Subject: mobile robots for our test laboratories

Hello,

We run automation for a network of materials research laboratories. We need a driverless vehicle with a robot arm on it, to fetch samples and set them on benches 900 mm high. It should carry two samples on board and know that they are there. We would build 40 a year. Our researchers write their own motor control, so every joint of the arm must open with hand tools and give access to its drive.

It has to pass a 700 mm gap, turn round within a 1.4 m circle, climb 5 % ramps and travel at 1.2 m/s. Our raised floors limit it to 170 kg. It should do three hours of mixed work between charges; our chargers are 24 V.

With the gripper pointing down, the arm must reach a bench 800 mm from its own base axis and place parts within 1 mm. Standard samples have a 60 mm round flange and a 44 or 46 mm boss to grip, sometimes with a film of cutting oil. Other parts weigh up to 3 kg, and now and then we lift 5 kg at full stretch. Our tools fit ISO 9409-1-50-4-M6.

People share these rooms, so the vehicle follows ISO 3691-4, and one stop button must halt wheels and arm together. The operator needs a control panel that can be carried 3 m away. The machine stays on our private 5G network. The rooms are dry with some fine dust; the arm should be IP54.

We aim at 45,000 euros a machine in parts and labour. Our maker is a small machining and sheet-metal shop. It can't pay for injection-mould tools, and it has two fitters.

Regards,
Laboratory automation

**Design reasoning**

**What the brief loads**

The worst case is 5 kg with arm and gripper stretched out level. From shoulder to wrist is 425 + 392 = 817 mm, and from wrist to finger pads up to 312 mm. The part alone gives 5 × 9.81 × 1.13 = 55 N m at the shoulder. With the arm's own weight I estimate 142 N m, still to be tested. The other hard limits are the 1.4 m turning circle and 170 kg.

**Design decisions**

1. **Turning on the spot.** Two drive wheels sit at mid-length, with a castor near each corner. Car steering loses: with the same 630 mm wheelbase and 45° of lock, the outer front corner runs at more than 630 + 290 = 920 mm radius, a 1.8 m circle. Here the furthest point is the aerial mast, 601 mm from the centre.

2. **Drive wheels that stay on the floor.** At the foot of a 5 % ramp the floor drops 630/4 × 0.05 = 8 mm under the middle, so rigid wheels would spin in the air. Each wheel hangs on a trailing arm with 15 mm of travel each way. The spring gives 7.7 N/mm × 30 mm = 230 N; the drive's own weight brings the wheel load to about 310 N. The ramp needs 145 × 9.81 × (0.05 + 0.02 rolling) = 100 N. That is 3.1 N m per wheel, against 9 N m rated.

3. **An arm at bench height.** An arm bolted straight on the 352 mm high base has its shoulder at 514 mm. With the fingertips down on a 900 mm bench it reaches only 546 mm. So a cabinet stands on the base and carries a deck at 820 mm; the reach becomes 895 mm. The cabinet also houses the arm's controller and supply.

4. **A load path past the plastic cover.** The chassis is welded aluminium sheet: a 6 mm shelf, 4 mm walls and a 10 mm load plate screwed on top. The 3 mm ABS hood carries nothing; 5 mm metal spacers pass through it to the cabinet floor. Aluminium serves the mass limit.

5. **Joints that open.** A sealed bought arm fails the brief, so we build six joint modules in two sizes. Each has a frameless motor, a hollow strain wave gear and a drive board under a cap with three screws. A planetary gear with 5 arcminutes of play would give 1.2 mm at the 800 mm asked for, already over the 1 mm allowed. The rotor makes 101 turns for one of the output, so the large motor's 1.4 N m becomes 141 N m before losses. The large gears bear 67 N m rated and 150 N m repeated peak.

6. **A brake that costs little, six times over.** The cost aim rules out six bought holding brakes. A 5 mm pin rises between the arms of a steel star on the rotor. The star is clamped by a wave spring and should slip before the gear is hurt: 250 N × (0.3 × 25.1 mm + 0.1 × 24.1 mm) × 101 = 250 N m at a large joint. The gear's momentary limit has yet to be checked against it.

7. **Links.** The upper arm is an 86 mm tube with bonded, turned collars. At its 2.1 mm bored wall, 142 N m gives 142,000 / 11,300 = 13 MPa, against a yield of about 170 MPa. The bonds have yet to be tested. Power and data run through the hollow joints; only the gripper's short lead runs outside, under a guard.

8. **Gripper.** A flat gear motor turns one pinion between two racks: 2.4 N m / 9 mm = 267 N, or 133 N per finger. A ball guide takes the moment between pads and racks, 133 N × 0.13 m = 17 N m of its 36 N m. The opening of 50 mm clears the 46 mm boss by 2 mm a side.

9. **People nearby.** Two 270° scanners at opposite corners look out through a slot at 197 mm. The wheels run only while the arm is stowed, and the arm only while the base stands. That keeps an outstretched arm from tipping a braking vehicle. With the arm out sideways the castors carry 150 × 9.81 − 620 = 850 N. Trailed inward to 182 mm, they resist 155 N m before one side unloads, against the 142 N m of the arm at rest.

10. **Aerials above the work.** The router stands on a steel mast at the vehicle's front end. At shoulder height the mast keeps about 100 mm outside the shoulder's sweep, so that a hand isn't crushed there.

**Who makes what**

- Laser-cut and bent: chassis, panels, brackets and holders. They need no tools of their own at 40 a year.
- Cast and machined: joint housings and elbow bend. A large housing milled from solid starts as a 5.3 kg block, and we need 120 a year.
- Turned or milled from 6061: arm foot, collars, bearing plates, deck, gripper body and fingers.
- Extruded: one corner profile for all four cabinet posts; link tubes and poles from round tube.
- Printed in PA12: joint caps, pendant shells, nests and cable supports, since moulds are ruled out.
- Thermoformed: the hood.
- Bought: wheel gear motors, castors, reducers, motor kits, bearings, scanners, battery, controllers and force sensor.

**Wires and hoses**

There are no hoses. The 24 V battery feeds the base, and a converter makes 48 V for the arm. The arm's bus passes from board to board through the joints, tied to a support at each board so that the twist stays off the plugs.

**Order of assembly and service**

1. Weld the chassis; fit castors and sprung drives.
2. Fit battery, electronics, scanners, front and side covers, load plate, hood and, last, the rear cover.
3. Bolt on the cabinet frame, then controller, rail and deck; then three walls, the control panel and the sample holders.
4. Build each joint on the bench, so that the two fitters can work in parallel; then mount the arm from the foot outward.
5. Fit gripper, poles and mast; close the cabinet with the right wall.

The battery slides out to the rear once the rear cover and a retainer are off. The hood comes off only after the cabinet, which is the price of the direct load path.

**Check against the brief**

- 700 mm gap: met, 588 mm over the isolator knob.
- 1.4 m turning circle: met, 1.2 m with the arm folded.
- 5 % ramp: met by calculation. At its foot the wheels still press with about 250 N each, and need a friction of 0.2, where polyurethane on a dry floor gives about 0.5.
- 1.2 m/s: met, 1,375°/s on a 125 mm wheel is 1.5 m/s.
- 170 kg: met by estimate, 145 kg.
- Three hours: to be tested. 24 V × 40 Ah = 960 Wh allows 320 W on average.
- 24 V charging: met, by contacts or cable.
- 800 mm reach to a 900 mm bench: met, 895 mm, except where poles and mast are keep-out zones.
- Placing within 1 mm: to be tested. How the arm finds the bench after each stop has to be worked out first. The nests' lead-in forgives 2.8 mm.
- Sample sizes, two on board and sensed: met, with a 50 mm grip, two 60.6 mm pockets and a sensor under each. Grip on oily parts: to be tested.
- 3 kg: to be tested. 5 kg at full stretch: missed, since an arm that moves it out sideways may rock the vehicle. At full stretch the shoulder sees about 120 and 142 N m, above its gear's rated 67 and close under the 150 peak. The gears' life at 3 kg, and whether the last 8 N m can move 5 kg, must be worked out; if either falls short, the joints need larger gears. With 5 kg the wrists see up to 19 N m by estimate, against 7.8 rated and 28 peak. The motor holds the 5 kg for seconds only, so each joint's drive board must get an overload timer, a circuit of its own that the researchers' motor control can't override. It must stop the arm and set the pin brake before the motor overheats, and isn't in the model yet. The time allowed has to be found by test.
- Tool flange: met, four M6 on a 50 mm circle.
- Joints open with hand tools: met, three screws a cap.
- ISO 3691-4: to be assessed; the scanning plane is under 200 mm.
- One stop for wheels and arm: met, through a two-channel safety relay.
- Panel 3 m away: met, with about 4 m of free cable.
- 5G: router fitted, coverage to be tested.
- IP54: missed as drawn, since the arm's foot is open to the vented cabinet through the deck's grommet. It needs a sealed cable entry there, and is then to be tested.
- Cost: not costed. Parts and hours must be added up against the 45,000 euros, and the hours against two fitters for 40 machines a year. Cast housings, printed plastics, the pin brake and untooled sheet parts serve it.

Weak spots, all still open:

- The aerials reach 2,046 mm, too high for a 2 m door. We have to ask for the lowest door; the mast may have to be shorter.
- Mast and router overhang the base by 128 mm, so the scanner fields must start there.
- Only 27 mm is left under the wheel gearboxes, so the buyer must also name the highest sill.
- With 5 kg held out sideways, only 13 N m is left before the castors on one side unload, so a moving arm may rock the vehicle. Before release each trailing arm must get a clamp that locks it before the arm may run, so that the whole weight resists, with 150 × 9.81 × 0.182 = 268 N m. That costs two actuators, and has to be tested with 5 kg on the moving arm. The model doesn't have these clamps: how hard they must grip, where they fit beside spring and gearbox, and how they tell the arm's safety controller that both hold has still to be worked out.
- The arm's joints have software stops only, which the researchers' motor control could overrun. Hard stops must be designed.
- The bus wires twist by up to a turn over short lengths, and their life is unproven; a twist test must come before release.

design.py (build123d, millimetres) builds the pieces and their assembly, and ends with product, the parts list, where each made piece names the folder of its shop programs. Its other words: bodies: what moves as one, the first standing still; joins: how the copies of a body hold; joints: a tree, each at 0 in the pose drawn; stops: copies that meet at the end of a range; couples: gears, screws, belts and cables; rolls: how it runs on the floor; springs: their two ends; order: each copy with the way it comes from, and how far; show: about six seconds of the product at work; along: threaded on before the wire is fixed; yearly: how many are made in a year; spec: the ratings, loads, sizes and flows of such a product; drives: what moves each axis; tools: tool points with their payload; harnesses: wires and cables with their ends, holds and runs, cut to length. Part 1 of 6:

FILE: design.py
"""Mobile manipulator: a differential-drive base, a control cabinet with a work deck, and a six-axis arm with a gripper."""
import math
from types import SimpleNamespace as Sizes

from build123d import *


# ---------------------------------------------------------------- screws and fits
PITCH = {2: 0.4, 3: 0.5, 4: 0.7, 5: 0.8, 6: 1, 8: 1.25}
TAP_DRILL = {2: 1.6, 3: 2.5, 4: 3.3, 5: 4.2, 6: 5, 8: 6.8}
CLEAR = {3: 3.4, 4: 4.5, 5: 5.5, 6: 6.6, 8: 9}
COUNTERBORE = {3: 6.5, 4: 8, 5: 10, 6: 11, 8: 15}
SUNK_HEAD = 2.24  # ISO 10642 head, in diameters
SLIP, BOND, PIN_FIT, LEAD_IN = 0.04, 0.06, 0.02, 0.5  # play of a pilot, play of a bonded seat, interference of a pin, chamfer

# ---------------------------------------------------------------- base
BASE_W, BASE_L, BASE_H, BASE_R, GROUND = 580, 890, 352, 60, 50
HOOD = Sizes(rim=245, shoulder=338, wall=3, edge=10, draft=3, ledge=3, flare=18, cove=20, crest=12, gap=2)
HOOD_TOP = BASE_H - HOOD.gap
SHELF = Sizes(w=540, l=820, r=90, z=155, t=6, duct=30, motor_duct=(180, -200), front_duct=(0, 349), battery_duct=(0, 172))
SHELF_TOP = SHELF.z + SHELF.t
CHASSIS_T = 4
BAY = Sizes(w=408, l=660, flange=32, screw_x=184, screw_ys=(-280, 0, 280), window=(230, 125), window_y=150, window_z=243,
            hatch=(300, 90), hatch_z=217, ear_x=276, ear_z=250)
LOAD_PLATE = Sizes(t=10, window=(240, 170), window_y=-130, bolts=(280, 580), spacer=20, pads=(0, -290, 290))
LOAD_Z = HOOD_TOP - HOOD.wall - LOAD_PLATE.t
RISER_AT, RISER_D = (-30, 90), 64  # cable way from the base into the cabinet
BATTERY = Sizes(w=170, l=480, h=92, y=-145, play=0.6)
RETAINER = Sizes(t=3, z=82, h=36, ear=50, screws=(20, 40))
DOCK = Sizes(w=80, l=30, h=48, z=127, nose=(44, 12, 16), room=1)
FOAM = Sizes(l=150, w=30, t=3, gap=2)
TOP_PAD = Sizes(t=13, y=60)  # under the shelf: it holds the battery down beside the dock, whose nose then carries nothing
WHEEL = Sizes(d=125, w=40, track=445, shaft=17, key=5, key_l=28)  # DIN 6885 key
CASTOR_D = 125  # wheel diameter
CASTOR_W = 37  # tread width
CASTOR_H = 155  # total height, floor to plate top
CASTOR_PL = 100  # plate length
CASTOR_PW = 85  # plate width
CASTOR_PT = 3  # plate thickness
CASTOR_HX = 80  # bolt holes apart, along the plate's length
CASTOR_HY = 60  # bolt holes apart, along its width
CASTOR_HOLE = 9  # bolt hole
CASTOR_OFF = 38  # axle behind the swivel axis
CASTOR_HUB = 44  # hub length, between the fork's legs
CASTOR_AXLE = 10  # axle bolt
CASTOR_T = 3  # fork sheet thickness
CASTOR_RACE = 64  # diameter of the swivel bearing
CASTOR_RH = 11  # height of the swivel bearing
CASTOR = Sizes(x=220, y=315, holes=(CASTOR_HY, CASTOR_HX))
GEARBOX = Sizes(side=70, holes=48, motor_d=63, motor_l=125)
SWING = Sizes(x=153, w=81.4, t=4, top=106, low=30, back=-45, front=195, pivot=(175, 50), stop=(115, 75), pin=10, play=0.03, stop_slot=12, travel=5, slot=24)
PIVOT = Sizes(d=20, hole=20.25, l=81.7, bush=14, bush_l=16, flange=18, flange_t=2, fit=0.04, thread_hole=8.2)
HANGER = Sizes(w=93, l=100, y=145, low=36, holes=(44, 70), span=86, milled=48, pin_l=90)
SPRING = Sizes(d=40, wire=4, coils=7, free=110, seat=2, peg=10)
TOWER = Sizes(w=50, l=62, crown=190, well=50)
SPRING_FITTED = TOWER.crown - SWING.top - 2 * SPRING.seat
DISCONNECT = (-177, 220)  # in the front bulkhead, and the charging socket in the rear one, each reached through an open corner under the hood
SKIRT = Sizes(t=3, top=189, ear=160, flange=58, arch=62, screw_in=48, end_y=423, side_x=283, strip_in=6, strip_w=24, strip_t=3)
REAR_FIXING = Sizes(span=160, post=30, neck=3.3, head=9.5, head_t=2)
END_SKIRT = Sizes(left=-216, right=186, tongue=103, screws=(-70, 70))
SIDE_SKIRT = Sizes(left=-320, right=320, tongue=195, screws=(-150, 150))
SONAR = Sizes(xs=(-150, -123, 123, 150), z=173, d=14, bezel=19, l=18)
BASE_BUTTON = (-100, SONAR.z)  # in the front cover
LED = Sizes(l=280, w=8, t=3)
SCANNER = Sizes(x=232, y=385, d=94, low=170, h=152, hood=65, plane=197, window=28, adjust=2, screws=48, screw_z=305, socket_z=275)
CAMERA = Sizes(x=20, w=25, h=84, z=100, screws=45, bracket=90, back=390)
CHARGER = Sizes(w=100, l=44, h=100, y=280, pilot=8)
UNIT_TAB, UNIT_TAB_T = 14, 3  # fixing lugs of the electronic units
MOTOR_CONTROLLER = Sizes(name="Motor controller", size=(140, 100, 35), at=(85, -250))
SAFETY_CONTROLLER = Sizes(name="Safety controller", size=(140, 100, 45), at=(-90, -250))
COMPUTER = Sizes(name="Computer", size=(150, 100, 45), at=(-80, 258))
POWER_UNIT = Sizes(name="Power unit", size=(140, 100, 40), at=(80, 258))
BASE_UNITS = (MOTOR_CONTROLLER, SAFETY_CONTROLLER, COMPUTER, POWER_UNIT)

# ---------------------------------------------------------------- cabinet
CAB = Sizes(w=480, l=760, y=15, r=45, floor=6)
DECK = Sizes(w=530, l=850, r=25, t=15, z=820, arm_duct=60, duct=(-150, -110), duct_d=32, pole_duct=14)
FLOOR_TOP, DECK_LOW = BASE_H + CAB.floor, DECK.z - DECK.t
CAB_FRONT = CAB.y - CAB.l / 2
POST = Sizes(side=62, wall=3, lip=25, lip_t=5, port=7, boss=12, thread=17, duct=20, duct_z=660)
PANEL = Sizes(t=2, gap=1, screw_in=15, screw_zs=(431, 745), opening=296, opening_top=600, vent=(60, 6), vent_z=480, duct=(-120, 720))
SILL = Sizes(h=50, deep=25, wall=4, screws=200)
POD = Sizes(l=570, h=235, z=677, deep=22, stop=(250, 605), reset=(250, 682), switch=(250, 760), window=(550, 216), button=22.5)
CONTACTS = Sizes(shank=24, groove=(18, 21), start=12, stop=(40, 30, 35), isolator=(45, 45, 55))  # blocks behind the panel
FAN = Sizes(side=92, deep=25, holes=82.5, y=-200, z=700, grille=110, grille_t=18, wire=1.6)
ARM_CONTROLLER = Sizes(name="Arm controller", size=(168, 451, 150), at=(110, 0))
CONVERTER = Sizes(name="Converter", size=(125, 210, 60), at=(-125, -150))
RAIL = Sizes(x=-130, y=130, l=260, w=35, h=7.5, t=1, crown=27, screws=236)  # EN 60715 top hat rail
RAIL_UNITS = {"Breaker": (36, 70, 50), "Terminal block": (50, 45, 100), "Safety relay": (45, 100, 155), "Ethernet switch": (30, 85, 205),
              "Aerial coupler": (14, 50, 231)}  # width, height, y
PENDANT = Sizes(w=300, h=231, deep=50, shoulder=207, crown=150, r=16, front=16, wall=3, edge=5, bevel=14, z=545, y=-426,
                screen=(261, 163), screen_y=102, display=(273, 175, 9), stop=(-25, 206), power=(24, 207), power_d=12,
                screws=(286, 165), slot=(4.4, 3.6), head_room=7, gland=(-4, -25.5), gland_d=12, freedrive=(-4, -25.5), studs=(205, 110), stud=6, stud_l=4)
DISPLAY_TAPE_T = 0.8
BRACKET = Sizes(w=110, t=3, low=630, screws=(90, 70))

# ---------------------------------------------------------------- deck fittings
POLE = Sizes(d=25, wall=2, x=208, y=-352, lamp_top=1062, aerial_top=1240)
POLE_FOOT = Sizes(d=70, t=6, hub=40, h=32, pcd=54, floor=4, set_z=21, set_angle=270, key_angle=90, key_hole=6.2)
POLE_BUSH = Sizes(flange=17, l=16)  # it lines the deck under each pole
LAMP = Sizes(d=70, z=1042, base=32, tier=55, cap=18, set_z=13, rim=5, flutes=24)
MAST = Sizes(wall=2.5, x=-180, root=428, y=560, knee=1095, top_x=96, top_y=512, neck=1390, top=1717, r=75, clamp_z=1440)
MAST_FOOT = Sizes(w=100, y=(398, 482), t=8, screws=(76, 22), screw_y=419)
THUMB_SCREW = Sizes(d=30, t=9, collar=12, neck=7, l=35)
CLAMP = Sizes(w=54, deep=36, h=34, back=25, slit=2, screw_x=20, holes=(-9, 9), hole_x=-17, top_holes=(-11, 0))
CLAMP_BORE = POLE.d + 0.2  # it slides over the painted mast
ROUTER = Sizes(plate=(96, 200), t=3, flange=28, z=1676, box=(104, 40, 112), shift=-12, screws=(60, 70), aerials=(-22, 26), aerial=170,
               slot=(22, 4), slots=((-28, 43), (-38, 43)), spare_hole=(-38, 85))
AERIAL = Sizes(w=46, t=2, h=44, shift=-5, socket=70, whip=160, thread=12)
BRIDGE = Sizes(w=125, h=66, deep=36, feet=186, t=3, y=-315, screws=160, sensor=(46, 28, 32), sensor_x=-8, sensor_screws=30, outlets=(9, 21), gland=8)
HOLDER = Sizes(x=107, z=826, tilt=45, ys=(-196, -5), w=110, tall_w=138, t=4, tip_r=3, floor=117, sensor=(102, -17), sensor_d=12, screws=((62, -34), (62, 34)),
               cheek=((0, 0), (117, 0), (117, 9), (194, 45), (114, 90), (114, 62), (40, 62), (40, 127), (0, 127)), port=(40, 24), port_at=(74, 36),
               window=((128, 28), (168, 46), (128, 68)), low_cheek=((0, 0), (186, 0), (186, 32), (40, 32), (40, 70), (20, 70), (0, 32)))
STAND = Sizes(w=60, knee=50, toe=220, screw_x=207, screws=36, reach=88)
NEST = Sizes(u=(44, 186), v=(35, 80), w=100, wall=3, pocket=60.6, pocket_u=115, deep=15, lead_in=2.5, leg=18, port=(104, 47), port_d=12)
WORKPIECE = Sizes(d=60, flange=22, hub=44, h=52, bore=24, holes=(34, 6), disc=34, disc_flange=14, disc_boss=46, lift=40)

# ---------------------------------------------------------------- arm
ARM_Y = 285
SHOULDER_H, UPPER_ARM, FOREARM, WRIST_1, WRIST_2, WRIST_3 = 162.5, 425, 392.2, 133.3, 99.7, 99.6
UPPER_SIDE, FORE_SIDE = 138, 7  # the links' planes, beside the base axis
YAW, LEAN, ELBOW_BEND, TOOL_TURN = 14, 12, 109, -10
FOOT = Sizes(d=149, rim=24, pcd=132, hole=8.5, seat=12, pin=8, room=108, throat=88, niche=16)  # four M8 on 132, two pins of 8
# A port is the socket in which the next member's spigot is held by a ring of radial screws under a band.
LARGE_PORT = Sizes(d=116, seat=113, band=118, socket=100, deep=12, m=4, n=8, screw=12)
ELBOW_PORT = Sizes(d=98, seat=95, band=100, socket=82, deep=12, m=4, n=8, screw=12)
SMALL_PORT = Sizes(d=75, seat=73, band=77, socket=62, deep=9, m=3, n=6, screw=10)
STRETCH, PORT_PLAY = 1.02, 0.1  # of a band on its seat, and of a spigot in its socket
HEAD_SINK = 0.3  # radial screws lie this far under the band
JOINT_GAP, SEAM_SLOPE, SEAM_GAP, GASKET_T = 1, 18, 1.6, 2  # the cap seats on its posts with the gasket squeezed by a fifth
RATIO = 100  # of the gear unit; with its flexspline fixed, the rigid ring turns with the rotor, once in RATIO + 1 turns
# Heights in a joint count from the axis of its branch toward the cap.
LEDGE, PLATE_T, HUB_TOP, SHAFT_TOP, CAP_Z, BOARD_Z, BOARD_T = 17, 4, 24, 29, 31, 37, 1.6
STAR_T, LINING_T, WAVE_SPRING_H, WAVE_SPRING_FREE = 2, 0.5, 3, 7
STAR_Z = CAP_Z - LINING_T - STAR_T
RING_T, READ_HEAD_T, READ_GAP, PILOT, BEARING_W, CAST_STOCK = 1.5, 0.9, 0.4, 2, 7, 2
MOTOR_RING_Z, OUTPUT_RING_Z, RING_HUB = BOARD_Z - READ_HEAD_T - READ_GAP - RING_T, BOARD_Z + BOARD_T + READ_HEAD_T + READ_GAP, 4
RING_SEAT_Z = CAP_Z + 0.8
RING_SCREW = Sizes(m=2, l=3, motor=(210, CAP_Z + 1.6), output=(90, OUTPUT_RING_Z + 2.6))  # angle and height
BEARING_FIT = 0.006  # the middle of k5
ROTOR_DOWEL = Sizes(d=3, l=8, out=3, angle=30)
TUBE_FIT, TUBE_FLOOR, SEAL_SQUEEZE = 0.03, 1.5, 0.25  # play of the cable tube's journals, the shoulder under it, a shaft seal's oversize
SUPPORT = Sizes(z=44.5, hub=8, arm=3.5, wall=1.1, tab=(2.5, 4, 3))
CAST_R = 2.5
POST_ANGLES, POST_ROOM, LEAD_ANGLE = (60, 180, 300), 11, 146
STAR = Sizes(arms=6, w=4, root=1.5, past=0.3, play=0.3)
SOLENOID = Sizes(d=11, l=22, play=0.1, angle=138, plunger=5, stroke=2.5, leads=4.4, notch=(-3.2, -4, 8))
BRAKE_PIN = Sizes(d=5, play=0.03, tail=15.5, groove=4, groove_w=1.2, bush=8, bush_l=8, hub=6, relief=2)  # it runs in a DIN 179 bush
YOKE = Sizes(l=16, w=6, t=1, fork=8, z=24.3)
LARGE = Sizes(name="Large", d=120, wall=4.5, out=63.5, port=LARGE_PORT, seam=40, top=72, cap_d=108, cap_r=8, cap_wall=2.5,
              gear=Sizes(d=110, t=9, pcd=102, n=12, m=4, body=90, depth=27.5, face=21, input=33.5, bore=29, shaft=35, out_d=76, out_pcd=57,
                         in_d=42, in_pcd=35.5, screw=16, out_screw=12),
              motor=Sizes(d=85, stack=13, turns=5.5, rim=2.2, gap_d=63, air=0.6, bore=51, z=-4),
              web=13.5, sleeve=96, throat=86, bearing=(40, 52), plate=102, post_r=47, post_m=4, post=22, notch=(34, 20), brake_r=34, coil_r=49.5,
              ring=Sizes(d=56, bore=41, pairs=64, head_r=24.3), tube=25, tube_stock=(26, 2.5), bundle=4, anchor=(50, -3), support_h=5,
              rotor_screw=45, lining=55, brake_force=250, seal=5, seal_d=115)
SMALL = Sizes(name="Small", d=78, wall=4, out=50.5, port=SMALL_PORT, seam=28, top=59, cap_d=72, cap_r=6, cap_wall=2,
              gear=Sizes(d=70, t=7, pcd=64, n=8, m=3, body=54, depth=26, face=19, input=32.5, bore=14, shaft=18, out_d=45, out_pcd=34,
                         in_d=27, in_pcd=20.5, screw=12, out_screw=10),
              motor=Sizes(d=50, stack=8, turns=4, rim=1.6, gap_d=35, air=0.6, bore=28, z=3),
              web=11, sleeve=60, throat=52, bearing=(25, 37), plate=66, post_r=29, post_m=3, post=12, notch=(21, 14), brake_r=24.5, coil_r=31.5,
              ring=Sizes(d=30, bore=15, pairs=32, head_r=11.25), tube=12, tube_stock=(12.5, 1.2), bundle=3.2, anchor=(31.5, -3), support_h=2.5,
              rotor_screw=35, lining=37, brake_force=55, seal=5, seal_d=74)
BOARD_SOCKETS = {"Large": {"J1": (-35.5, -10, 90), "J2": (31, -32, 90), "J3": (38, 15, 90), "J4": (-33, 21, 90), "J5": (-28, -25, 90)},
                 "Small": {"J1": (-20, -3, 90), "J2": (19, -17, 90), "J3": (19, 10.5, 90), "J4": (-22, 13.5, 90)}}  # pin 1 and turn
LARGE_BRANCH = UPPER_SIDE - LARGE.out
SMALL_BRANCH = WRIST_2 - SMALL.out
LONG_BRANCH = WRIST_1 - FORE_SIDE - SMALL.out
FOOT_H = SHOULDER_H - LARGE.out
BEND = Sizes(rise=UPPER_SIDE - FORE_SIDE - LARGE.out, reach=72, wall=4.5, lip=5, throats=(86, 68))
UPPER_COLLAR = Sizes(port=LARGE_PORT, tube=86, flare=20, plug=25, bore=73, mouth=86)
ELBOW_COLLAR = Sizes(port=ELBOW_PORT, tube=75, flare=18, plug=25, bore=63, mouth=68)
WRIST_COLLAR = Sizes(port=SMALL_PORT, tube=75, flare=6, plug=20, bore=63, mouth=51)
COLLAR_RELIEF = 0.3  # between a collar's spigot and the floor of its socket
TUBE_WALL, BORED_WALL = 2.5, 2.1  # of a link tube as extruded, and where it is bored for its collar
UPPER_TUBE = UPPER_ARM - 2 * (LARGE_BRANCH + UPPER_COLLAR.flare)
FORE_TUBE = FOREARM - BEND.reach - ELBOW_COLLAR.flare - WRIST_COLLAR.flare - SMALL_BRANCH
TOOL = Sizes(l=44, room=56, web=(21, 25), duct=32, pcd=44, socket_z=15.5, sensor_d=58, sensor_t=13)
SENSOR_SEAT = Sizes(pilot=30, gap=1, seal_d=70, seal_t=3, seal_fit=0.6, lip_fit=1.3, dowel=3, dowel_l=7, vent=2.5, in_sensor=4, head=2.98, land=0.8, waist=2.2)
FLANGE = Sizes(d=63, pcd=50, recess=31.5, deep=6, pin=6, screw_pcd=42)  # ISO 9409-1-50-4-M6
TOOL_FACE = WRIST_3 - SMALL.out
FLANGE_T = TOOL_FACE - TOOL.web[1] - TOOL.sensor_t

# ---------------------------------------------------------------- gripper, downward from the tool face
COUPLING = Sizes(d=75, t=10, spigot=67, l=18, room=34, web=2, duct=5, duct_z=5.5, seat=5, motor_room=(55, 7))
PALM = Sizes(l=57, taper=12, tip=56, floor=5, motor=(53, 40), motor_pcd=25, screws=42, shaft=6, flat=2.5)
GUIDE = Sizes(w=58, l=145, web=6, play=0.1, cover=5, screw_span=51, screw_ys=(-62, 0, 62))
SLIDE = Sizes(rail=(12, 8), pitch=25, carriage=(27, 45.4), h=13, under=3, holes=20)  # MGN12H miniature ball guide
MODULE, PINION_TEETH, BACKLASH = 1, 18, 0.1
RACK = Sizes(side=10, w=14, back=-40, front=30)
DRIVE_PIN = Sizes(d=5, l=40, x=17, ys=(16, 25), in_rack=8, play=0.1)
JAW = Sizes(w=46, y=(10, 38), h=22, screw_zs=(98, 108), stroke=25, open=12.5)
FINGER = Sizes(w=40, t=8, top=92, waist=168, neck=182, tip=210, tip_w=22, pad=2, window=(16, 44))
GUARD = Sizes(w=32, reach=60, low=-10, high=40, wall=2, screws=20)
RACK_Z = -PALM.l - GUIDE.web - GUIDE.play / 2
COVER_Z = -PALM.l - GUIDE.web - RACK.side - GUIDE.play
SLIDE_Z = COVER_Z - GUIDE.cover
JAW_Z, JAW_MIDDLE, PAD_Z = SLIDE_Z - SLIDE.h, sum(JAW.y) / 2, -(FINGER.tip + FINGER.neck) / 2

UP, DOWN = (Align.CENTER, Align.CENTER, Align.MIN), (Align.CENTER, Align.CENTER, Align.MAX)


# ================================================================ features
def level(z):
    return Plane.XY.offset(z)


def underside(z):
    """A face at height z that looks down; its y runs against the piece's."""
    return Plane((0, 0, z), (1, 0, 0), (0, 0, -1))


def polar(r, angle):
    return r * math.cos(math.radians(angle)), r * math.sin(math.radians(angle))


def circle_of(pcd, n, start=0):
    return [polar(pcd / 2, start + 360 * k / n) for k in range(n)]


def corners(w, l, x=0, y=0):
    return [(x + i * w / 2, y + j * l / 2) for i in (-1, 1) for j in (-1, 1)]


def pair(span, y=0, x=0):
    return [(x - span / 2, y), (x + span / 2, y)]


def radial(r, angle, z):
    """A face on a cylinder, looking outward."""
    return Plane((*polar(r, angle), z), (0, 0, 1), (*polar(1, angle), 0))


def outline(points, plane=Plane.XZ):
    with BuildSketch(plane) as sketch:
        with BuildLine():
            Polyline(*points, close=True)
        make_face()
    return sketch.sketch


def rounded(plane, w, l, r, at=((0, 0),)):
    with BuildSketch(plane) as sketch:
        with Locations(*at):
            RectangleRounded(w, l, r)
    return sketch.sketch


def bent(points, t, plane=Plane.XZ):
    """The section of a sheet along its middle line, bent at an inside radius of one thickness."""
    with BuildSketch(plane) as sketch:
        with BuildLine():
            FilletPolyline(*points, radius=1.5 * t)
        trace(line_width=t)
    return sketch.sketch


def block(x, y, z, mode=Mode.ADD):
    with Locations((sum(x) / 2, sum(y) / 2, sum(z) / 2)):
        Box(abs(x[1] - x[0]), abs(y[1] - y[0]), abs(z[1] - z[0]), mode=mode)


def bosses(face, points, d, h):
    with Locations(*[face.location * Pos(*p) for p in points]):
        Cylinder(d / 2, h, align=UP)


def holes(face, points, d, depth):
    with Locations(*[face.location * Pos(*p) for p in points]):
        Cylinder(d / 2, depth, align=DOWN, mode=Mode.SUBTRACT)


def blind_threads(face, points, m, depth):
    holes(face, points, m, depth)
    holes(face, points, TAP_DRILL[m], depth + 2 * PITCH[m])


def sunk_holes(face, points, m, depth, sink=0):
    holes(face, points, CLEAR[m], depth)
    r = SUNK_HEAD * m / 2 + sink + LEAD_IN
    with Locations(*[face.location * Pos(*p, LEAD_IN) for p in points]):
        Cone(m / 2, r, r - m / 2, align=DOWN, mode=Mode.SUBTRACT)


CENTRE = [(0, 0)]


def ring(bore, d, z, h):
    with BuildPart() as part:
        with BuildSketch(level(z)):
            Circle(d / 2)
            Circle(bore / 2, mode=Mode.SUBTRACT)
        extrude(amount=h)
    return part.part


def hexagon(af, z):
    with BuildSketch(level(z)) as sketch:
        RegularPolygon(af / 2, 6, major_radius=False)
    return sketch.sketch


# ================================================================ standard parts
HEAD = {3: 5.5, 4: 7, 5: 8.5, 6: 10, 8: 13}
KEY = {3: 2.5, 4: 3, 5: 4, 6: 5, 8: 6}
NUT = {3: (5.5, 2.4), 4: (7, 3.2), 5: (8, 4.7), 6: (10, 5.2), 8: (13, 6.8)}
LOCK_NUT_H = {4: 5, 8: 9.2}  # ISO 10511
SEAL_WASHER = {3: Sizes(bore=3.2, d=7, t=0.5), 4: Sizes(bore=4.3, d=9, t=0.8)}
CLINCH = Sizes(d=11, h=4, shank=8.7, grip=0.9)
SHOULDER_SCREW = {10: Sizes(head=16, h=7, m=8, thread=13), 6: Sizes(head=10, h=4.5, m=5, thread=9.5)}  # ISO 7379
TIE_MOUNT = Sizes(side=19, base=1.5, h=4.5, bridge=8, slot=(4.5, 1.8))
SOCKET_SIZES = {"SB50": (36, 16.5, 15), "XT90": (21.5, 10.5, 10), "XT60": (16, 8.5, 8), "MR60": (19.5, 8.5, 8), "RJ45": (14, 13.5, 13), "USB-C": (12.5, 7, 6.5), "SMA": (8.5, 8.5, 4), "M12": (15.5, 15.5, 9)}
SOCKET_ROWS = {"Micro-Fit": (3, 7.5, 6), "Mini-Fit": (4.2, 10, 9), "JST XH": (2.5, 6, 5), "JST PH": (2, 5, 4.5), "JST GH": (1.25, 4.5, 3), "pluggable": (3.81, 11.5, 6)}  # pitch, width, depth
SOCKETS = {}  # by unit; the wiring fills it
STUD_L = 6  # male end of a standoff


def cut_sockets(unit):
    """Each socket is a well round its contact insert."""
    for at, (l, w, deep) in SOCKETS.get(unit, ()):
        with Locations(at):
            Box(l, w, deep, align=DOWN, mode=Mode.SUBTRACT)
            Box(l - 3, w - 3, deep, align=DOWN)


def make_cap_screw(m, length):
    with BuildPart() as screw:
        r = HEAD[m] / 2
        revolve(outline([(0, -length), (0.38 * m, -length), (m / 2, 0.12 * m - length), (m / 2, 0), (r, 0), (r, 0.9 * m), (0.9 * r, m), (0, m)]), Axis.Z)
        extrude(hexagon(KEY[m], m), -0.55 * m, mode=Mode.SUBTRACT)
    return screw.part


def make_button_screw(m, length):
    with BuildPart() as screw:
        r, h = min(0.95 * m, 5.25), 0.55 * m
        revolve(outline([(0, -length), (0.38 * m, -length), (m / 2, 0.12 * m - length), (m / 2, 0), (r, 0), (r, 0.15 * h), (0.9 * r, 0.4 * h), (0.42 * r, h), (0, h)]), Axis.Z)
        extrude(hexagon(0.6 * m, h), -0.6 * h, mode=Mode.SUBTRACT)
    return screw.part


def make_sunk_screw(m, length):
    with BuildPart() as screw:
        r = SUNK_HEAD * m / 2
        revolve(outline([(0, -length), (0.4 * m, -length), (m / 2, 0.1 * m - length), (m / 2, m / 2 - r), (r, 0), (0, 0)]), Axis.Z)
        extrude(hexagon(0.62 * m, 0), -0.4 * m, mode=Mode.SUBTRACT)
    return screw.part


def make_set_screw(m, length):
    with BuildPart() as screw:
        Cylinder(m / 2, length, align=DOWN)
        chamfer(screw.edges().sort_by(Axis.Z)[0], m / 6)
        extrude(hexagon(m / 2, 0), -m / 2, mode=Mode.SUBTRACT)
    return screw.part


def make_shoulder_screw(d, length, play=0):
    s = SHOULDER_SCREW[d]
    with BuildPart() as screw:
        Cylinder(s.head / 2, s.h, align=UP)
        Cylinder((d - play) / 2, length, align=DOWN)
        Cylinder(s.m / 2, length + s.thread, align=DOWN)
        extrude(hexagon(d / 2, s.h), -s.h / 2, mode=Mode.SUBTRACT)
    return screw.part


def make_lock_nut(m):
    with BuildPart() as nut:
        extrude(hexagon(NUT[m][0], 0), NUT[m][1])
        Cylinder(0.45 * NUT[m][0], LOCK_NUT_H[m], align=UP)
        Hole(m / 2)
    return nut.part


def make_sealing_washer(m):
    return ring(SEAL_WASHER[m].bore, SEAL_WASHER[m].d, 0, SEAL_WASHER[m].t)


def make_clinch_nut():
    with BuildPart() as nut:
        Cylinder(CLINCH.d / 2, CLINCH.h, align=UP)
        Cylinder(CLINCH.shank / 2, CLINCH.grip, align=DOWN)
        Hole(3)
    return nut.part


def make_insert(m, length):
    return ring(m, m + 1, -length, length)


def make_standoff(m, length, stud):
    with BuildPart() as post:
        extrude(hexagon(NUT[m][0], 0), length)
        Cylinder(m / 2, stud, align=DOWN)
        holes(level(length), CENTRE, m, 2 * m + 1)
    return post.part


def make_tapped_spacer(m, length):
    with BuildPart() as spacer:
        extrude(hexagon(NUT[m][0], 0), length)
        for face in (level(length), underside(0)):
            holes(face, CENTRE, m, 2 * m + 1)
    return spacer.part


def make_dowel(d, length):
    with BuildPart() as pin:
        Cylinder(d / 2, length, align=UP)
        chamfer(pin.edges().filter_by(GeomType.CIRCLE), min(d / 10, LEAD_IN))
    return pin.part


def make_diamond_pin():
    """A round shank, and a head that is relieved to two lands. They lie along y, square to the line to the pilot, so that the pin only clocks its piece."""
    s = SENSOR_SEAT
    r, shank = s.head / 2, s.dowel_l - s.in_sensor
    flanks = [(s.land / 2, -r), (s.waist / 2, 0), (s.land / 2, r)]
    with BuildPart() as pin:
        bosses(level(shank), CENTRE, s.head, s.in_sensor)
        chamfer(pin.edges().sort_by(Axis.Z)[-1], s.dowel / 10)
        extrude(outline(flanks + [(-x, -y) for x, y in flanks], level(shank)), s.in_sensor, mode=Mode.INTERSECT)
        Cylinder(s.dowel / 2, shank, align=UP)
        chamfer(pin.edges().sort_by(Axis.Z)[0], s.dowel / 10)
    return pin.part


def make_tie_mount():
    m = TIE_MOUNT
    with BuildPart() as mount:
        Box(m.side, m.side, m.base, align=UP)
        Box(m.bridge, m.bridge, m.h, align=UP)
        with Locations((0, 0, m.base)):
            Box(m.slot[0], m.side, m.slot[1], align=UP, mode=Mode.SUBTRACT)
    return mount.part


def make_grommet(hole, t):
    with BuildPart() as grommet:
        r = hole / 2
        revolve(outline([(r - 2, -t - 1.5), (r + 1, -t - 1.5), (r + 1, -t), (r, -t), (r, 0), (r + 3, 0), (r + 3, 2), (r - 2, 2)]), Axis.Z)
    return grommet.part


# ================================================================ base
HALF_TURNS = (Rot(0, 0, 0), Rot(0, 0, 180))
CASTOR_POINTS = corners(2 * CASTOR.x, 2 * CASTOR.y)
LOAD_SCREWS = [(side * BAY.screw_x, y) for side in (1, -1) for y in BAY.screw_ys]
END_SKIRT_AT = [turn * Pos(0, -SKIRT.end_y) for turn in HALF_TURNS]
SIDE_SKIRT_AT = [turn * Pos(SKIRT.side_x, 0) * Rot(0, 0, 90) for turn in HALF_TURNS]
SKIRT_POST = SKIRT.top - SKIRT.t - SHELF_TOP
SHELF_DUCTS = [*pair(2 * SHELF.motor_duct[0], SHELF.motor_duct[1]), SHELF.front_duct, SHELF.battery_duct]
CAMERA_SCREWS = pair(CAMERA.bracket - 20, CAMERA.back - 22)
CHARGER_SCREWS = pair(CHARGER.w + UNIT_TAB, CHARGER.y)
DOCK_Y = BATTERY.y + BATTERY.l / 2 + BATTERY.play + DOCK.l / 2
DOCK_SCREWS = pair(DOCK.w + UNIT_TAB, DOCK_Y)
TRAY_W = BATTERY.w + 2 * BATTERY.play + 2 * CHASSIS_T
# A retainer's inner face is y = 0. The front one stops the battery; the rear one presses it there through a pad.
RETAINER_AT = [Pos(0, BATTERY.y + BATTERY.l / 2, RETAINER.z), Pos(0, BATTERY.y - BATTERY.l / 2 - FOAM.gap, RETAINER.z) * HALF_TURNS[1]]
RETAINER_SCREWS = [((at * Pos(0, -y)).position.Y, RETAINER.z) for at in RETAINER_AT for y in RETAINER.screws]


def skirt_screws(place, skirt):
    return [tuple((place * Pos(x, SKIRT.screw_in)).position)[:2] for x in skirt.screws]


def unit_screws(unit):
    return [(unit.at[0], unit.at[1] + side * (unit.size[1] + UNIT_TAB) / 2) for side in (-1, 1)]


def make_chassis_shelf():
    s, top = SHELF, level(SHELF_TOP)
    with BuildPart() as shelf:
        extrude(rounded(level(s.z), s.w, s.l, s.r), s.t)
        holes(top, [p for at in CASTOR_POINTS for p in corners(*CASTOR.holes, *at)], CLEAR[8], s.t)
        holes(top, [p for side in (-1, 1) for p in corners(*HANGER.holes, side * SWING.x, HANGER.y)], 6, s.t)
        holes(top, pair(2 * SWING.x), TOWER.well, s.t)
        holes(top, SHELF_DUCTS, s.duct, s.t)
        holes(top, [p for places, skirt in ((END_SKIRT_AT, END_SKIRT), (SIDE_SKIRT_AT, SIDE_SKIRT)) for at in places for p in skirt_screws(at, skirt)], 5, s.t)
        holes(top, [*(p for unit in BASE_UNITS for p in unit_screws(unit)), *DOCK_SCREWS, *CAMERA_SCREWS, *CHARGER_SCREWS], 4, s.t)
    return shelf.part


def make_battery_tray():
    """A tunnel under the shelf, out of which the battery slides once the rear cover and the rear retainer are off."""
    x, z = (TRAY_W - CHASSIS_T) / 2, GROUND + CHASSIS_T / 2
    with BuildPart() as tray:
        extrude(bent([(-x, SHELF.z), (-x, z), (x, z), (x, SHELF.z)], CHASSIS_T, Plane.XZ.offset(-BATTERY.y)), BATTERY.l / 2 - 5, both=True)
        holes(Plane.YZ.offset(TRAY_W / 2), RETAINER_SCREWS, 4, TRAY_W)
    return tray.part


def make_battery_retainer():
    r = RETAINER
    with BuildPart() as retainer:
        extrude(bent(channel(TRAY_W + 2 * r.t, r.t, -r.ear, r.t), r.t, Plane.XY), r.h / 2, both=True)
        holes(Plane.YZ.offset(TRAY_W), [(-y, 0) for y in r.screws], CLEAR[4], 2 * TRAY_W)
        sunk_holes(Plane.XZ, pair(REAR_FIXING.span), 4, r.t)
    return retainer.part


def make_spring_tower():
    with BuildPart() as tower:
        extrude(bent(channel(TOWER.l, TOWER.crown + CHASSIS_T, SHELF_TOP, CHASSIS_T), CHASSIS_T, Plane.YZ), TOWER.w / 2, both=True)
        holes(level(TOWER.crown + CHASSIS_T), CENTRE, SPRING.peg + 0.2, CHASSIS_T)
    return tower.part


def make_bay_wall():
    x, z = (BAY.w - CHASSIS_T) / 2, LOAD_Z - CHASSIS_T / 2
    with BuildPart() as wall:
        extrude(bent([(x, SHELF_TOP), (x, z), (BAY.w / 2 - BAY.flange, z)], CHASSIS_T), BAY.l / 2 - CHASSIS_T, both=True)
        extrude(rounded(Plane.YZ.offset(x), *BAY.window, 20, pair(2 * BAY.window_y, BAY.window_z)), CHASSIS_T, both=True, mode=Mode.SUBTRACT)
        holes(level(LOAD_Z), LOAD_SCREWS[:3], CLINCH.shank, CHASSIS_T)
    return wall.part


BULKHEAD_FACE = Plane.XZ.offset(BAY.l / 2)


def make_bulkhead():
    """It closes the bay, and its ear carries a scanner above the scanning plane."""
    x, top = BAY.w / 2, LOAD_Z - 6
    with BuildPart() as bulkhead:
        with BuildSketch() as plate:
            Polygon((-x, SHELF_TOP), (x, SHELF_TOP), (x, BAY.ear_z), (BAY.ear_x, BAY.ear_z), (BAY.ear_x, top), (-x, top), align=None)
            fillet(plate.vertices().filter_by_position(Axis.Y, BAY.ear_z, top), 6)
            with Locations((0, BAY.hatch_z)):
                RectangleRounded(*BAY.hatch, 15, mode=Mode.SUBTRACT)
            with Locations(*pair(SCANNER.screws, SCANNER.screw_z, SCANNER.x + 8)):
                SlotCenterToCenter(SCANNER.adjust, CLEAR[5], rotation=90, mode=Mode.SUBTRACT)
        extrude(amount=-CHASSIS_T)
        holes(Plane.XY, [(SCANNER.x + 8, SCANNER.socket_z)], 26, CHASSIS_T)
        holes(Plane.XY, [DISCONNECT], POD.button, CHASSIS_T)
    return bulkhead.part


def make_load_plate():
    p = LOAD_PLATE
    with BuildPart() as plate:
        extrude(rounded(Plane.XY, BAY.w, BAY.l, 15), p.t)
        extrude(rounded(Plane.XY, *p.window, 20, [(0, p.window_y)]), p.t, mode=Mode.SUBTRACT)
        holes(level(p.t), [RISER_AT], RISER_D, p.t)
        holes(level(p.t), corners(*p.bolts), 8, p.t)
        sunk_holes(level(p.t), LOAD_SCREWS, 6, p.t)
    return plate.part


def hood_body(inset, low=HOOD.rim):
    """Its shoulder sweeps up into a plinth under the cabinet."""
    h, shoulder, top = HOOD, HOOD.shoulder - inset, HOOD_TOP - inset
    slope, ledge = math.tan(math.radians(h.draft)), h.ledge - inset * math.tan(math.atan2(top - shoulder, h.flare) / 2)
    with BuildPart() as body:
        loft([rounded(level(z), BASE_W - 2 * d, BASE_L - 2 * d, BASE_R - d) for z in (low, shoulder) for d in [inset + (z - h.rim) * slope]], ruled=True)
        fillet(body.faces().sort_by(Axis.Z)[-1].edges(), h.edge - inset)
        loft([rounded(level(z), CAB.w + 2 * d, CAB.l + 2 * d, CAB.r + d, [(0, CAB.y)]) for z, d in ((shoulder, ledge + h.flare), (top, ledge))], ruled=True)
        fillet(next(face for face in body.faces() if face.inner_wires()).inner_wires()[0].edges(), h.cove + inset)
        fillet(body.faces().sort_by(Axis.Z)[-1].edges(), h.crest - inset)
    return body.part


def make_top_cover():
    skin, room = hood_body(0), hood_body(HOOD.wall)
    with BuildPart() as cover:
        add(skin)
        add(room, mode=Mode.SUBTRACT)
        holes(level(HOOD_TOP), corners(*LOAD_PLATE.bolts), LOAD_PLATE.spacer + 1, HOOD.wall)
        holes(level(HOOD_TOP), [RISER_AT], RISER_D, HOOD.wall)
    return cover.part


def make_cover_spacer():
    """Higher than the sheet from which the cover is formed, so that the cabinet's bolts clamp metal only."""
    return ring(CLEAR[8], LOAD_PLATE.spacer, 0, HOOD.wall + HOOD.gap)


def skirt_body(s):
    """A lower cover: its face lies on y = 0, with an arch over each castor, and its flange points inward."""
    k, half = SKIRT, SKIRT.t / 2
    with BuildPart() as skirt:
        extrude(bent([(half, GROUND), (half, k.top - half), (k.flange, k.top - half)], k.t, Plane.YZ.offset(s.left)), s.right - s.left, dir=(1, 0, 0))
        extrude(rounded(Plane.XZ, 4 * k.arch, 4 * k.arch, k.arch, pair(2 * s.tongue + 4 * k.arch, k.ear - 2 * k.arch)), -k.t, mode=Mode.SUBTRACT)
        for x, way in ((s.left, 1), (s.right, -1)):
            extrude(outline([(x, k.strip_in + 1), (x + way * (k.flange - k.strip_in - 1), k.flange), (x, k.flange)], level(k.top)), k.t, both=True, mode=Mode.SUBTRACT)
        holes(level(k.top), [(x, k.screw_in) for x in s.screws], CLEAR[5], k.t)
    return skirt.part


def make_rear_cover():
    """Its flange slides onto two pegs, and two screws low in its face hold it, so that it comes off for the battery with the hood in place."""
    body = skirt_body(END_SKIRT)
    with BuildPart() as cover:
        add(body)
        holes(Plane.XZ, [(x, SONAR.z) for x in SONAR.xs], SONAR.d, SKIRT.t)
        holes(Plane.XZ, pair(REAR_FIXING.span, RETAINER.z), CLEAR[4], SKIRT.t)
        for x in END_SKIRT.screws:
            block((x - CLEAR[5] / 2, x + CLEAR[5] / 2), (SKIRT.screw_in, SKIRT.flange), (SKIRT.top - SKIRT.t, SKIRT.top), Mode.SUBTRACT)
    return cover.part


def make_cover_peg():
    f = REAR_FIXING
    with BuildPart() as peg:
        extrude(hexagon(NUT[5][0], 0), SKIRT_POST)
        bosses(level(-STUD_L), CENTRE, 5, STUD_L + SKIRT_POST + f.neck)
        bosses(level(SKIRT_POST + f.neck), CENTRE, f.head, f.head_t)
        chamfer(peg.edges().filter_by(GeomType.CIRCLE).group_by(SortBy.RADIUS)[-1], LEAD_IN)
    return peg.part


def make_front_cover():
    body = skirt_body(END_SKIRT)
    with BuildPart() as cover:
        add(body)
        extrude(rounded(Plane.XZ, CAMERA.w, CAMERA.h - 6, 10, pair(2 * CAMERA.x, CAMERA.z)), -SKIRT.t, mode=Mode.SUBTRACT)
        holes(Plane.XZ, [BASE_BUTTON], PENDANT.power_d + 0.3, SKIRT.t)
    return cover.part


def make_side_cover():
    return skirt_body(SIDE_SKIRT)


def make_light_guide(s):
    k = SKIRT
    with BuildPart() as guide:
        with BuildSketch():
            Polygon((s.left + 2, k.strip_in), (s.right - 2, k.strip_in), (s.right - 2, k.strip_in + 3), (s.right - k.strip_w, k.strip_in + k.strip_w),
                    (s.left + k.strip_w, k.strip_in + k.strip_w), (s.left + 2, k.strip_in + 3), align=None)
        extrude(amount=k.strip_t)
    return guide.part


def make_end_light_guide():
    return make_light_guide(END_SKIRT)


def make_side_light_guide():
    return make_light_guide(SIDE_SKIRT)


def make_led_strip():
    with BuildPart() as strip:
        Box(LED.l, LED.w, LED.t, align=UP)
    return strip.part


def make_ultrasonic_sensor():
    with BuildPart() as sensor:
        Cylinder(SONAR.bezel / 2, 3, align=UP)
        fillet(sensor.edges().sort_by(Axis.Z)[-1], 1.5)
        Cylinder(SONAR.d / 2 - 0.1, SONAR.l, align=DOWN)
        holes(level(3), CENTRE, SONAR.d - 3, 1)
    return sensor.part


def make_laser_scanner():
    """It hangs head down; its flat back lies on the bulkhead's ear, in whose slots it is levelled. Its plane lies under the 200 mm of ISO 3691-4, and 5 above the light guides."""
    s, back = SCANNER, SCANNER.y - BAY.l / 2
    r, sill, lintel = s.d / 2, s.plane - s.window / 2, s.plane + s.window / 2
    with BuildPart() as scanner:
        revolve(outline([(0, s.low), (r - 3, s.low), (r, s.low + 3), (r, sill - 2), (r - 8, sill), (r - 4, lintel), (r, lintel + 2), (r, s.low + s.h), (0, s.low + s.h)]), Axis.Z)
        block((-s.d / 2, s.d / 2), (0, back), (s.low + s.hood, s.low + s.h))
        holes(Plane.XZ.offset(10 - back), pair(s.screws, s.screw_z, 8), 5, 10)
        cut_sockets("Laser scanner")
    return scanner.part


def make_depth_camera():
    with BuildPart() as camera:
        extrude(rounded(Plane.XY, CAMERA.w, CAMERA.h, 10), CAMERA.w)
        holes(level(CAMERA.w), [(0, -25), (0, 0), (0, 25)], 9, 1)
        holes(underside(0), circle_of(CAMERA.screws, 2, 90), 3, 6)
        cut_sockets("Depth camera")
    return camera.part


CAMERA_FACE = Plane((0, CAMERA.back, CAMERA.z), (-1, 0, 0), (0, 1, 0))


def make_camera_bracket():
    y, z = CAMERA.back - CHASSIS_T / 2, SHELF.z - CHASSIS_T / 2
    with BuildPart() as bracket:
        extrude(bent([(y, CAMERA.z - CAMERA.h / 2), (y, z), (CAMERA.back - 30, z)], CHASSIS_T, Plane.YZ), CAMERA.bracket / 2, both=True)
        holes(level(SHELF.z), CAMERA_SCREWS, CLEAR[4], CHASSIS_T)
        holes(level(SHELF.z), [SHELF.front_duct], SHELF.duct + 6, CHASSIS_T)
        holes(CAMERA_FACE, corners(2 * CAMERA.x, CAMERA.screws), CLEAR[3], CHASSIS_T)
    return bracket.part


def make_charging_contacts():
    c = CHARGER
    with BuildPart() as contacts:
        Box(c.w + 2 * UNIT_TAB, c.l, UNIT_TAB_T, align=DOWN)
        Box(c.w, c.l, c.h, align=DOWN)
        extrude(rounded(level(-c.h), c.w / 3, c.l - 8, 4, pair(c.w / 2)), -4)
        extrude(rounded(level(-c.h), c.pilot, c.l / 2, 3), -4)  # the short pilot pad makes last and breaks first
        holes(Plane.XY, pair(c.w + UNIT_TAB), CLEAR[4], UNIT_TAB_T)
    return contacts.part


def make_charging_socket():
    """For a cable charger, in a 22 mm hole."""
    with BuildPart() as socket:
        Cylinder(15, 6, align=UP)
        chamfer(socket.edges().sort_by(Axis.Z)[-1], 1)
        Cylinder(11, CONTACTS.shank, align=DOWN)
        holes(level(6), CENTRE, 17, 16)
        bosses(level(-10), circle_of(9, 3, 90), 2.5, 12)
    return socket.part


def make_unit(unit):
    """A cased electronic unit with a fixing lug at each end and its sockets on top."""
    w, l, h = unit.size
    with BuildPart() as case:
        extrude(rounded(Plane.XY, w, l, 4), h)
        chamfer(case.faces().sort_by(Axis.Z)[-1].edges(), 1.5)
        extrude(rounded(Plane.XY, w / 2, l + 2 * UNIT_TAB, 4), UNIT_TAB_T)
        holes(level(UNIT_TAB_T), circle_of(l + UNIT_TAB, 2, 90), CLEAR[4], UNIT_TAB_T)
        cut_sockets(unit.name)
    return case.part


def make_battery():
    w, l, h = DOCK.nose
    with BuildPart() as battery:
        Box(BATTERY.w, BATTERY.l, BATTERY.h, align=UP)
        chamfer(battery.edges(), 4)
        with Locations((0, BATTERY.l / 2, DOCK.z - GROUND - CHASSIS_T)):
            Box(w + 2 * DOCK.room, 2 * (l - BATTERY.play), h + 2 * DOCK.room, mode=Mode.SUBTRACT)
    return battery.part


def make_battery_dock():
    """Its nose enters the battery's socket with room all round for the scatter of the welded tray; the contacts in it float."""
    d, (w, l, h) = DOCK, DOCK.nose
    with BuildPart() as dock:
        Box(d.w + 2 * UNIT_TAB, d.l, UNIT_TAB_T, align=DOWN)
        Box(d.w, d.l, d.h, align=DOWN)
        with Locations((0, -(d.l + l) / 2, d.z - SHELF.z)):
            Box(w, l, h)
        chamfer(dock.faces().sort_by(Axis.Y)[0].edges(), 2)
        holes(Plane.XY, pair(d.w + UNIT_TAB), CLEAR[4], UNIT_TAB_T)
    return dock.part


def hat(feet, web, low, high, t):
    """The middle line of a hat section, from its outside sizes."""
    x, foot, crown = (web - t) / 2, low + t / 2, high - t / 2
    return [(-feet / 2, foot), (-x, foot), (-x, crown), (x, crown), (x, foot), (feet / 2, foot)]


def make_foam_pad(t=FOAM.t):
    """At its free thickness; it is squeezed by a third."""
    with BuildPart() as pad:
        Box(FOAM.l, FOAM.w, t, align=UP)
    return pad.part


def make_castor_plate():
    with BuildPart() as plate:
        with Locations((0, 0, -CASTOR_PT / 2)):
            Box(CASTOR_PL, CASTOR_PW, CASTOR_PT)
        fillet(plate.edges().filter_by(Axis.Z), 2.5 * CASTOR_PT)
        with GridLocations(CASTOR_HX, CASTOR_HY, 2, 2):
            Hole(CASTOR_HOLE / 2)
        with Locations((0, 0, -CASTOR_PT)):  # upper ball race
            Cone(0.36 * CASTOR_RACE, 0.46 * CASTOR_RACE, 0.45 * CASTOR_RH, rotation=(180, 0, 0), align=(Align.CENTER, Align.CENTER, Align.MIN))
        floor = CASTOR_PT + CASTOR_RH + CASTOR_T
        with Locations((0, 0, -floor / 2 - 0.2)):  # king pin, riveted under the fork
            Cylinder(CASTOR_AXLE / 2 + 1, floor + 0.4 - CASTOR_PT)
        with Locations((0, 0, -floor - 0.2)):
            Cone(0.8 * CASTOR_AXLE + 1, 0.6 * CASTOR_AXLE, 0.3 * CASTOR_AXLE, rotation=(180, 0, 0), align=(Align.CENTER, Align.CENTER, Align.MIN))
        Cylinder(0.8 * CASTOR_AXLE, CASTOR_PT, mode=Mode.SUBTRACT)  # the pin's head lies sunk in the plate
    return plate.part


def make_castor_fork():
    top, axle = -CASTOR_PT - CASTOR_RH, CASTOR_D / 2 - CASTOR_H
    with BuildPart() as fork:
        with BuildSketch(Plane.YZ):  # bent sheet: a crown and two legs
            with Locations((0, top - CASTOR_H)):
                RectangleRounded(CASTOR_HUB + 2 * CASTOR_T, 2 * CASTOR_H, 2.5 * CASTOR_T)
                RectangleRounded(CASTOR_HUB, 2 * CASTOR_H - 2 * CASTOR_T, 1.5 * CASTOR_T, mode=Mode.SUBTRACT)
        extrude(amount=2 * CASTOR_D, both=True)
        with BuildSketch(Plane.XZ):  # outline from the side
            with Locations((-CASTOR_OFF, axle)):
                Circle(1.3 * CASTOR_AXLE)
            with Locations((0, top - CASTOR_RH / 2)):
                Rectangle(CASTOR_RACE, CASTOR_RH)
            make_hull()
        extrude(amount=CASTOR_D, both=True, mode=Mode.INTERSECT)
        with Locations((0, 0, top)):  # lower ball race
            Cone(CASTOR_RACE / 2, 0.46 * CASTOR_RACE, 0.5 * CASTOR_RH, align=(Align.CENTER, Align.CENTER, Align.MIN))
        with Locations((0, 0, top)):
            Cylinder(CASTOR_AXLE / 2 + 1.1, 3 * CASTOR_RH, mode=Mode.SUBTRACT)
        with Locations(Location((-CASTOR_OFF, 0, axle), (90, 0, 0))):
            Cylinder(CASTOR_AXLE / 2, CASTOR_HUB + 2 * CASTOR_T + 1.6 * CASTOR_AXLE)
        for side in (-1, 1):  # bolt head and nut
            with BuildSketch(Plane((-CASTOR_OFF, side * (CASTOR_HUB / 2 + CASTOR_T), axle), (1, 0, 0), (0, side, 0))):
                RegularPolygon(0.8 * CASTOR_AXLE, 6, major_radius=False)
            extrude(amount=0.65 * CASTOR_AXLE)
    return fork.part


def make_castor_wheel():
    with BuildPart() as wheel:
        with Locations(Location((-CASTOR_OFF, 0, CASTOR_D / 2 - CASTOR_H), (90, 0, 0))):
            Cylinder(CASTOR_D / 2, CASTOR_W)
        fillet(wheel.edges().filter_by(GeomType.CIRCLE), 0.16 * CASTOR_W)
        for side in (-1, 1):
            with Locations(Location((-CASTOR_OFF, side * CASTOR_W / 2, CASTOR_D / 2 - CASTOR_H), (90, 0, 0))):
                Cylinder(0.38 * CASTOR_D, 0.06 * CASTOR_W, mode=Mode.SUBTRACT)  # the rim lies in from the tread
                Cylinder(0.33 * CASTOR_D, 0.6 * CASTOR_W, mode=Mode.SUBTRACT)
        with Locations(Location((-CASTOR_OFF, 0, CASTOR_D / 2 - CASTOR_H), (90, 0, 0))):
            Cylinder(0.9 * CASTOR_AXLE + 2, CASTOR_HUB - 0.4)
            Cylinder(CASTOR_AXLE / 2 + 0.1, 2 * CASTOR_HUB, mode=Mode.SUBTRACT)
    return wheel.part


def channel(w, top, low, t):
    """The middle line of a channel that opens downward."""
    x, z = (w - t) / 2, top - t / 2
    return [(-x, low), (-x, z), (x, z), (x, low)]


SWING_PINS = [SWING.pivot, SWING.stop]
GEARBOX_SCREWS = corners(GEARBOX.holes, GEARBOX.holes)

def make_drive_hanger():
    """Both cheeks are milled inside in one set-up, which leaves the swing arm 0.3 of end play. Each pin fits a reamed hole in one cheek,
    and its nut draws its shoulder tight against the other; its head stands clear, so it can't close the fork."""
    h = HANGER
    with BuildPart() as hanger:
        extrude(bent(channel(h.w, SHELF.z, h.low, SWING.t), SWING.t, Plane.XZ.offset(-h.y)), h.l / 2, both=True)
        block((-h.span / 2, h.span / 2), (h.y - h.l / 2, h.y + h.l / 2), (h.low, h.low + h.milled), Mode.SUBTRACT)
        holes(level(SHELF.z), corners(*h.holes, 0, h.y), CLEAR[6], SWING.t)
        holes(Plane.YZ.offset(h.w / 2), SWING_PINS, PIVOT.thread_hole, h.w)
        holes(Plane.YZ.offset(h.w / 2), SWING_PINS, SWING.pin, SWING.t)
    return hanger.part


def make_swing_arm():
    """A trailing arm, so that driving forward presses the wheel down. The second pin runs in its curved slots, and ends the travel 15 mm up and down."""
    s, side, to_stop = SWING, Plane.YZ.offset(SWING.w / 2), Vector(SWING.stop) - Vector(SWING.pivot)
    reach = s.travel - math.degrees((s.stop_slot - s.pin + s.play) / 2 / to_stop.length)
    with BuildPart() as arm:
        extrude(bent(channel(s.w, s.top, s.low, s.t), s.t, Plane.XZ.offset(-s.front)), s.front - s.back, dir=(0, -1, 0))
        with BuildSketch(side):
            with BuildLine(mode=Mode.PRIVATE):
                swing = CenterArc(s.pivot, to_stop.length, math.degrees(math.atan2(to_stop.Y, to_stop.X)) - reach, 2 * reach)
            SlotArc(swing, s.stop_slot)
            with Locations((0, s.low)):
                SlotCenterToCenter(WHEEL.d - 2 * s.low, s.slot, rotation=90)
        extrude(amount=s.w, dir=(-1, 0, 0), mode=Mode.SUBTRACT)
        holes(side, SWING_PINS[:1], PIVOT.hole, s.w)
        holes(side, [(y, WHEEL.d / 2 + z) for y, z in GEARBOX_SCREWS], CLEAR[6], s.w)
        holes(level(s.top), CENTRE, SPRING.peg + 0.2, s.t)
    return arm.part


def make_pivot_tube():
    """Welded through both cheeks of the swing arm; a flanged bush is pressed into each end."""
    bore, r, end = PIVOT.bush / 2, PIVOT.d / 2, PIVOT.l / 2
    with BuildPart() as tube:
        revolve(outline([(bore + LEAD_IN, -end), (r, -end), (r, end), (bore + LEAD_IN, end), (bore, end - LEAD_IN), (bore, LEAD_IN - end)]), Axis.Z)
    return tube.part


def make_pivot_bush():
    """Its flange takes the side thrust against the hanger."""
    p, bore = PIVOT, SWING.pin / 2
    with BuildPart() as bush:
        bosses(level(p.flange_t - p.bush_l), CENTRE, p.bush + p.fit, p.bush_l)
        Cylinder(p.flange / 2, p.flange_t, align=UP)
        Hole(bore)
    return bush.part


def make_spring_seat():
    s, guide = SPRING, SPRING.d / 2 - SPRING.wire - 0.5
    with BuildPart() as seat:
        revolve(outline([(0, -3.5), (s.peg / 2 - LEAD_IN, -3.5), (s.peg / 2, -3), (s.peg / 2, 0), (s.d / 2 + 1, 0), (s.d / 2 + 1, s.seat), (guide, s.seat),
                         (guide, s.seat + 5), (guide - 1, s.seat + 6), (0, s.seat + 6)]), Axis.Z)
    return seat.part


def make_traction_spring():
    """8 N/mm: 310 N on each wheel, and 190 N at full droop; the castors stay loaded at the arm's full reach. Drawn as its envelope"""
    return ring(SPRING.d - 2 * SPRING.wire, SPRING.d, 0, SPRING_FITTED)


GEARBOX_X = SWING.x + SWING.w / 2 - SWING.t
HUB_Z = (WHEEL.track - WHEEL.w) / 2 - GEARBOX_X


def make_wheel_motor():
    """A right-angle gear motor: the output face is z = 0, and the motor with its brake and encoder lies along x."""
    g = GEARBOX
    with BuildPart() as motor:
        extrude(rounded(Plane.XY, g.side, g.side, 6), -g.side)
        bosses(Plane.YZ.offset(g.side / 2), [(0, -g.side / 2)], g.motor_d - 8, 6)
        bosses(Plane.YZ.offset(g.side / 2 + 6), [(0, -g.side / 2)], g.motor_d, g.motor_l - 6)
        holes(Plane.XY, GEARBOX_SCREWS, 6, 12)
        holes(Plane.XY, CENTRE, WHEEL.shaft + 5.1, 40)
    return motor.part


def key_seat():
    with BuildSketch(Plane.YZ.offset(WHEEL.shaft / 2 - 3)) as seat:
        with Locations((0, HUB_Z + WHEEL.w / 2)):
            SlotOverall(WHEEL.key_l, WHEEL.key, rotation=90)
    return seat.sketch


def make_wheel_shaft():
    end = HUB_Z + WHEEL.w - 0.5
    with BuildPart() as shaft:
        bosses(level(-39.8), CENTRE, WHEEL.shaft + 5, HUB_Z + 39.8)
        Cylinder(WHEEL.shaft / 2, end, align=UP)
        extrude(key_seat(), WHEEL.key, mode=Mode.SUBTRACT)
        holes(level(end), CENTRE, 6, 16)
    return shaft.part


def make_wheel_key():
    with BuildPart() as key:
        extrude(key_seat(), WHEEL.key)
    return key.part


def make_wheel_hub():
    r, bore, w = WHEEL.d / 2 - 10, (WHEEL.shaft + SLIP) / 2, WHEEL.w
    with BuildPart() as hub:
        revolve(outline([(bore, 0), (18, 0), (20, 14), (r - 8, 14), (r - 6, 0), (r, 0), (r, w), (r - 6, w), (r - 8, w - 14), (20, w - 14), (18, w), (bore, w)]), Axis.Z)
        block((0, WHEEL.shaft / 2 + 2.3), (-WHEEL.key / 2, WHEEL.key / 2), (0, w), Mode.SUBTRACT)
    return hub.part


def make_wheel_tread():
    with BuildPart() as tread:
        Cylinder(WHEEL.d / 2, WHEEL.w, align=UP)
        fillet(tread.edges().filter_by(GeomType.CIRCLE), 4)
        Hole(WHEEL.d / 2 - 10)
    return tread.part


def make_wheel_washer():
    return ring(6.4, 24, 0, 2)


# ================================================================ cabinet
# A post is drawn with the cabinet's corner at the origin and the cabinet toward +x and +y.
POST_AT = [Pos(x, y) * Rot(0, 0, turn) for (x, y), turn in zip(corners(CAB.w, CAB.l, 0, CAB.y), (0, 270, 90, 180))]
POST_PORTS = [(POST.side - POST.port, POST.port), (POST.port, POST.side - POST.port)]
POST_DUCTS = [Plane((POST.side, POST.side / 2 + 4, POST.duct_z), z_dir=(1, 0, 0)), Plane((POST.side / 2 + 4, POST.side, POST.duct_z), z_dir=(0, 1, 0))]
POST_SCREWS = [tuple((at * Pos(*p)).position)[:2] for at in POST_AT for p in POST_PORTS]
SILL_SCREWS = pair(SILL.screws, CAB_FRONT + SILL.deep / 2)
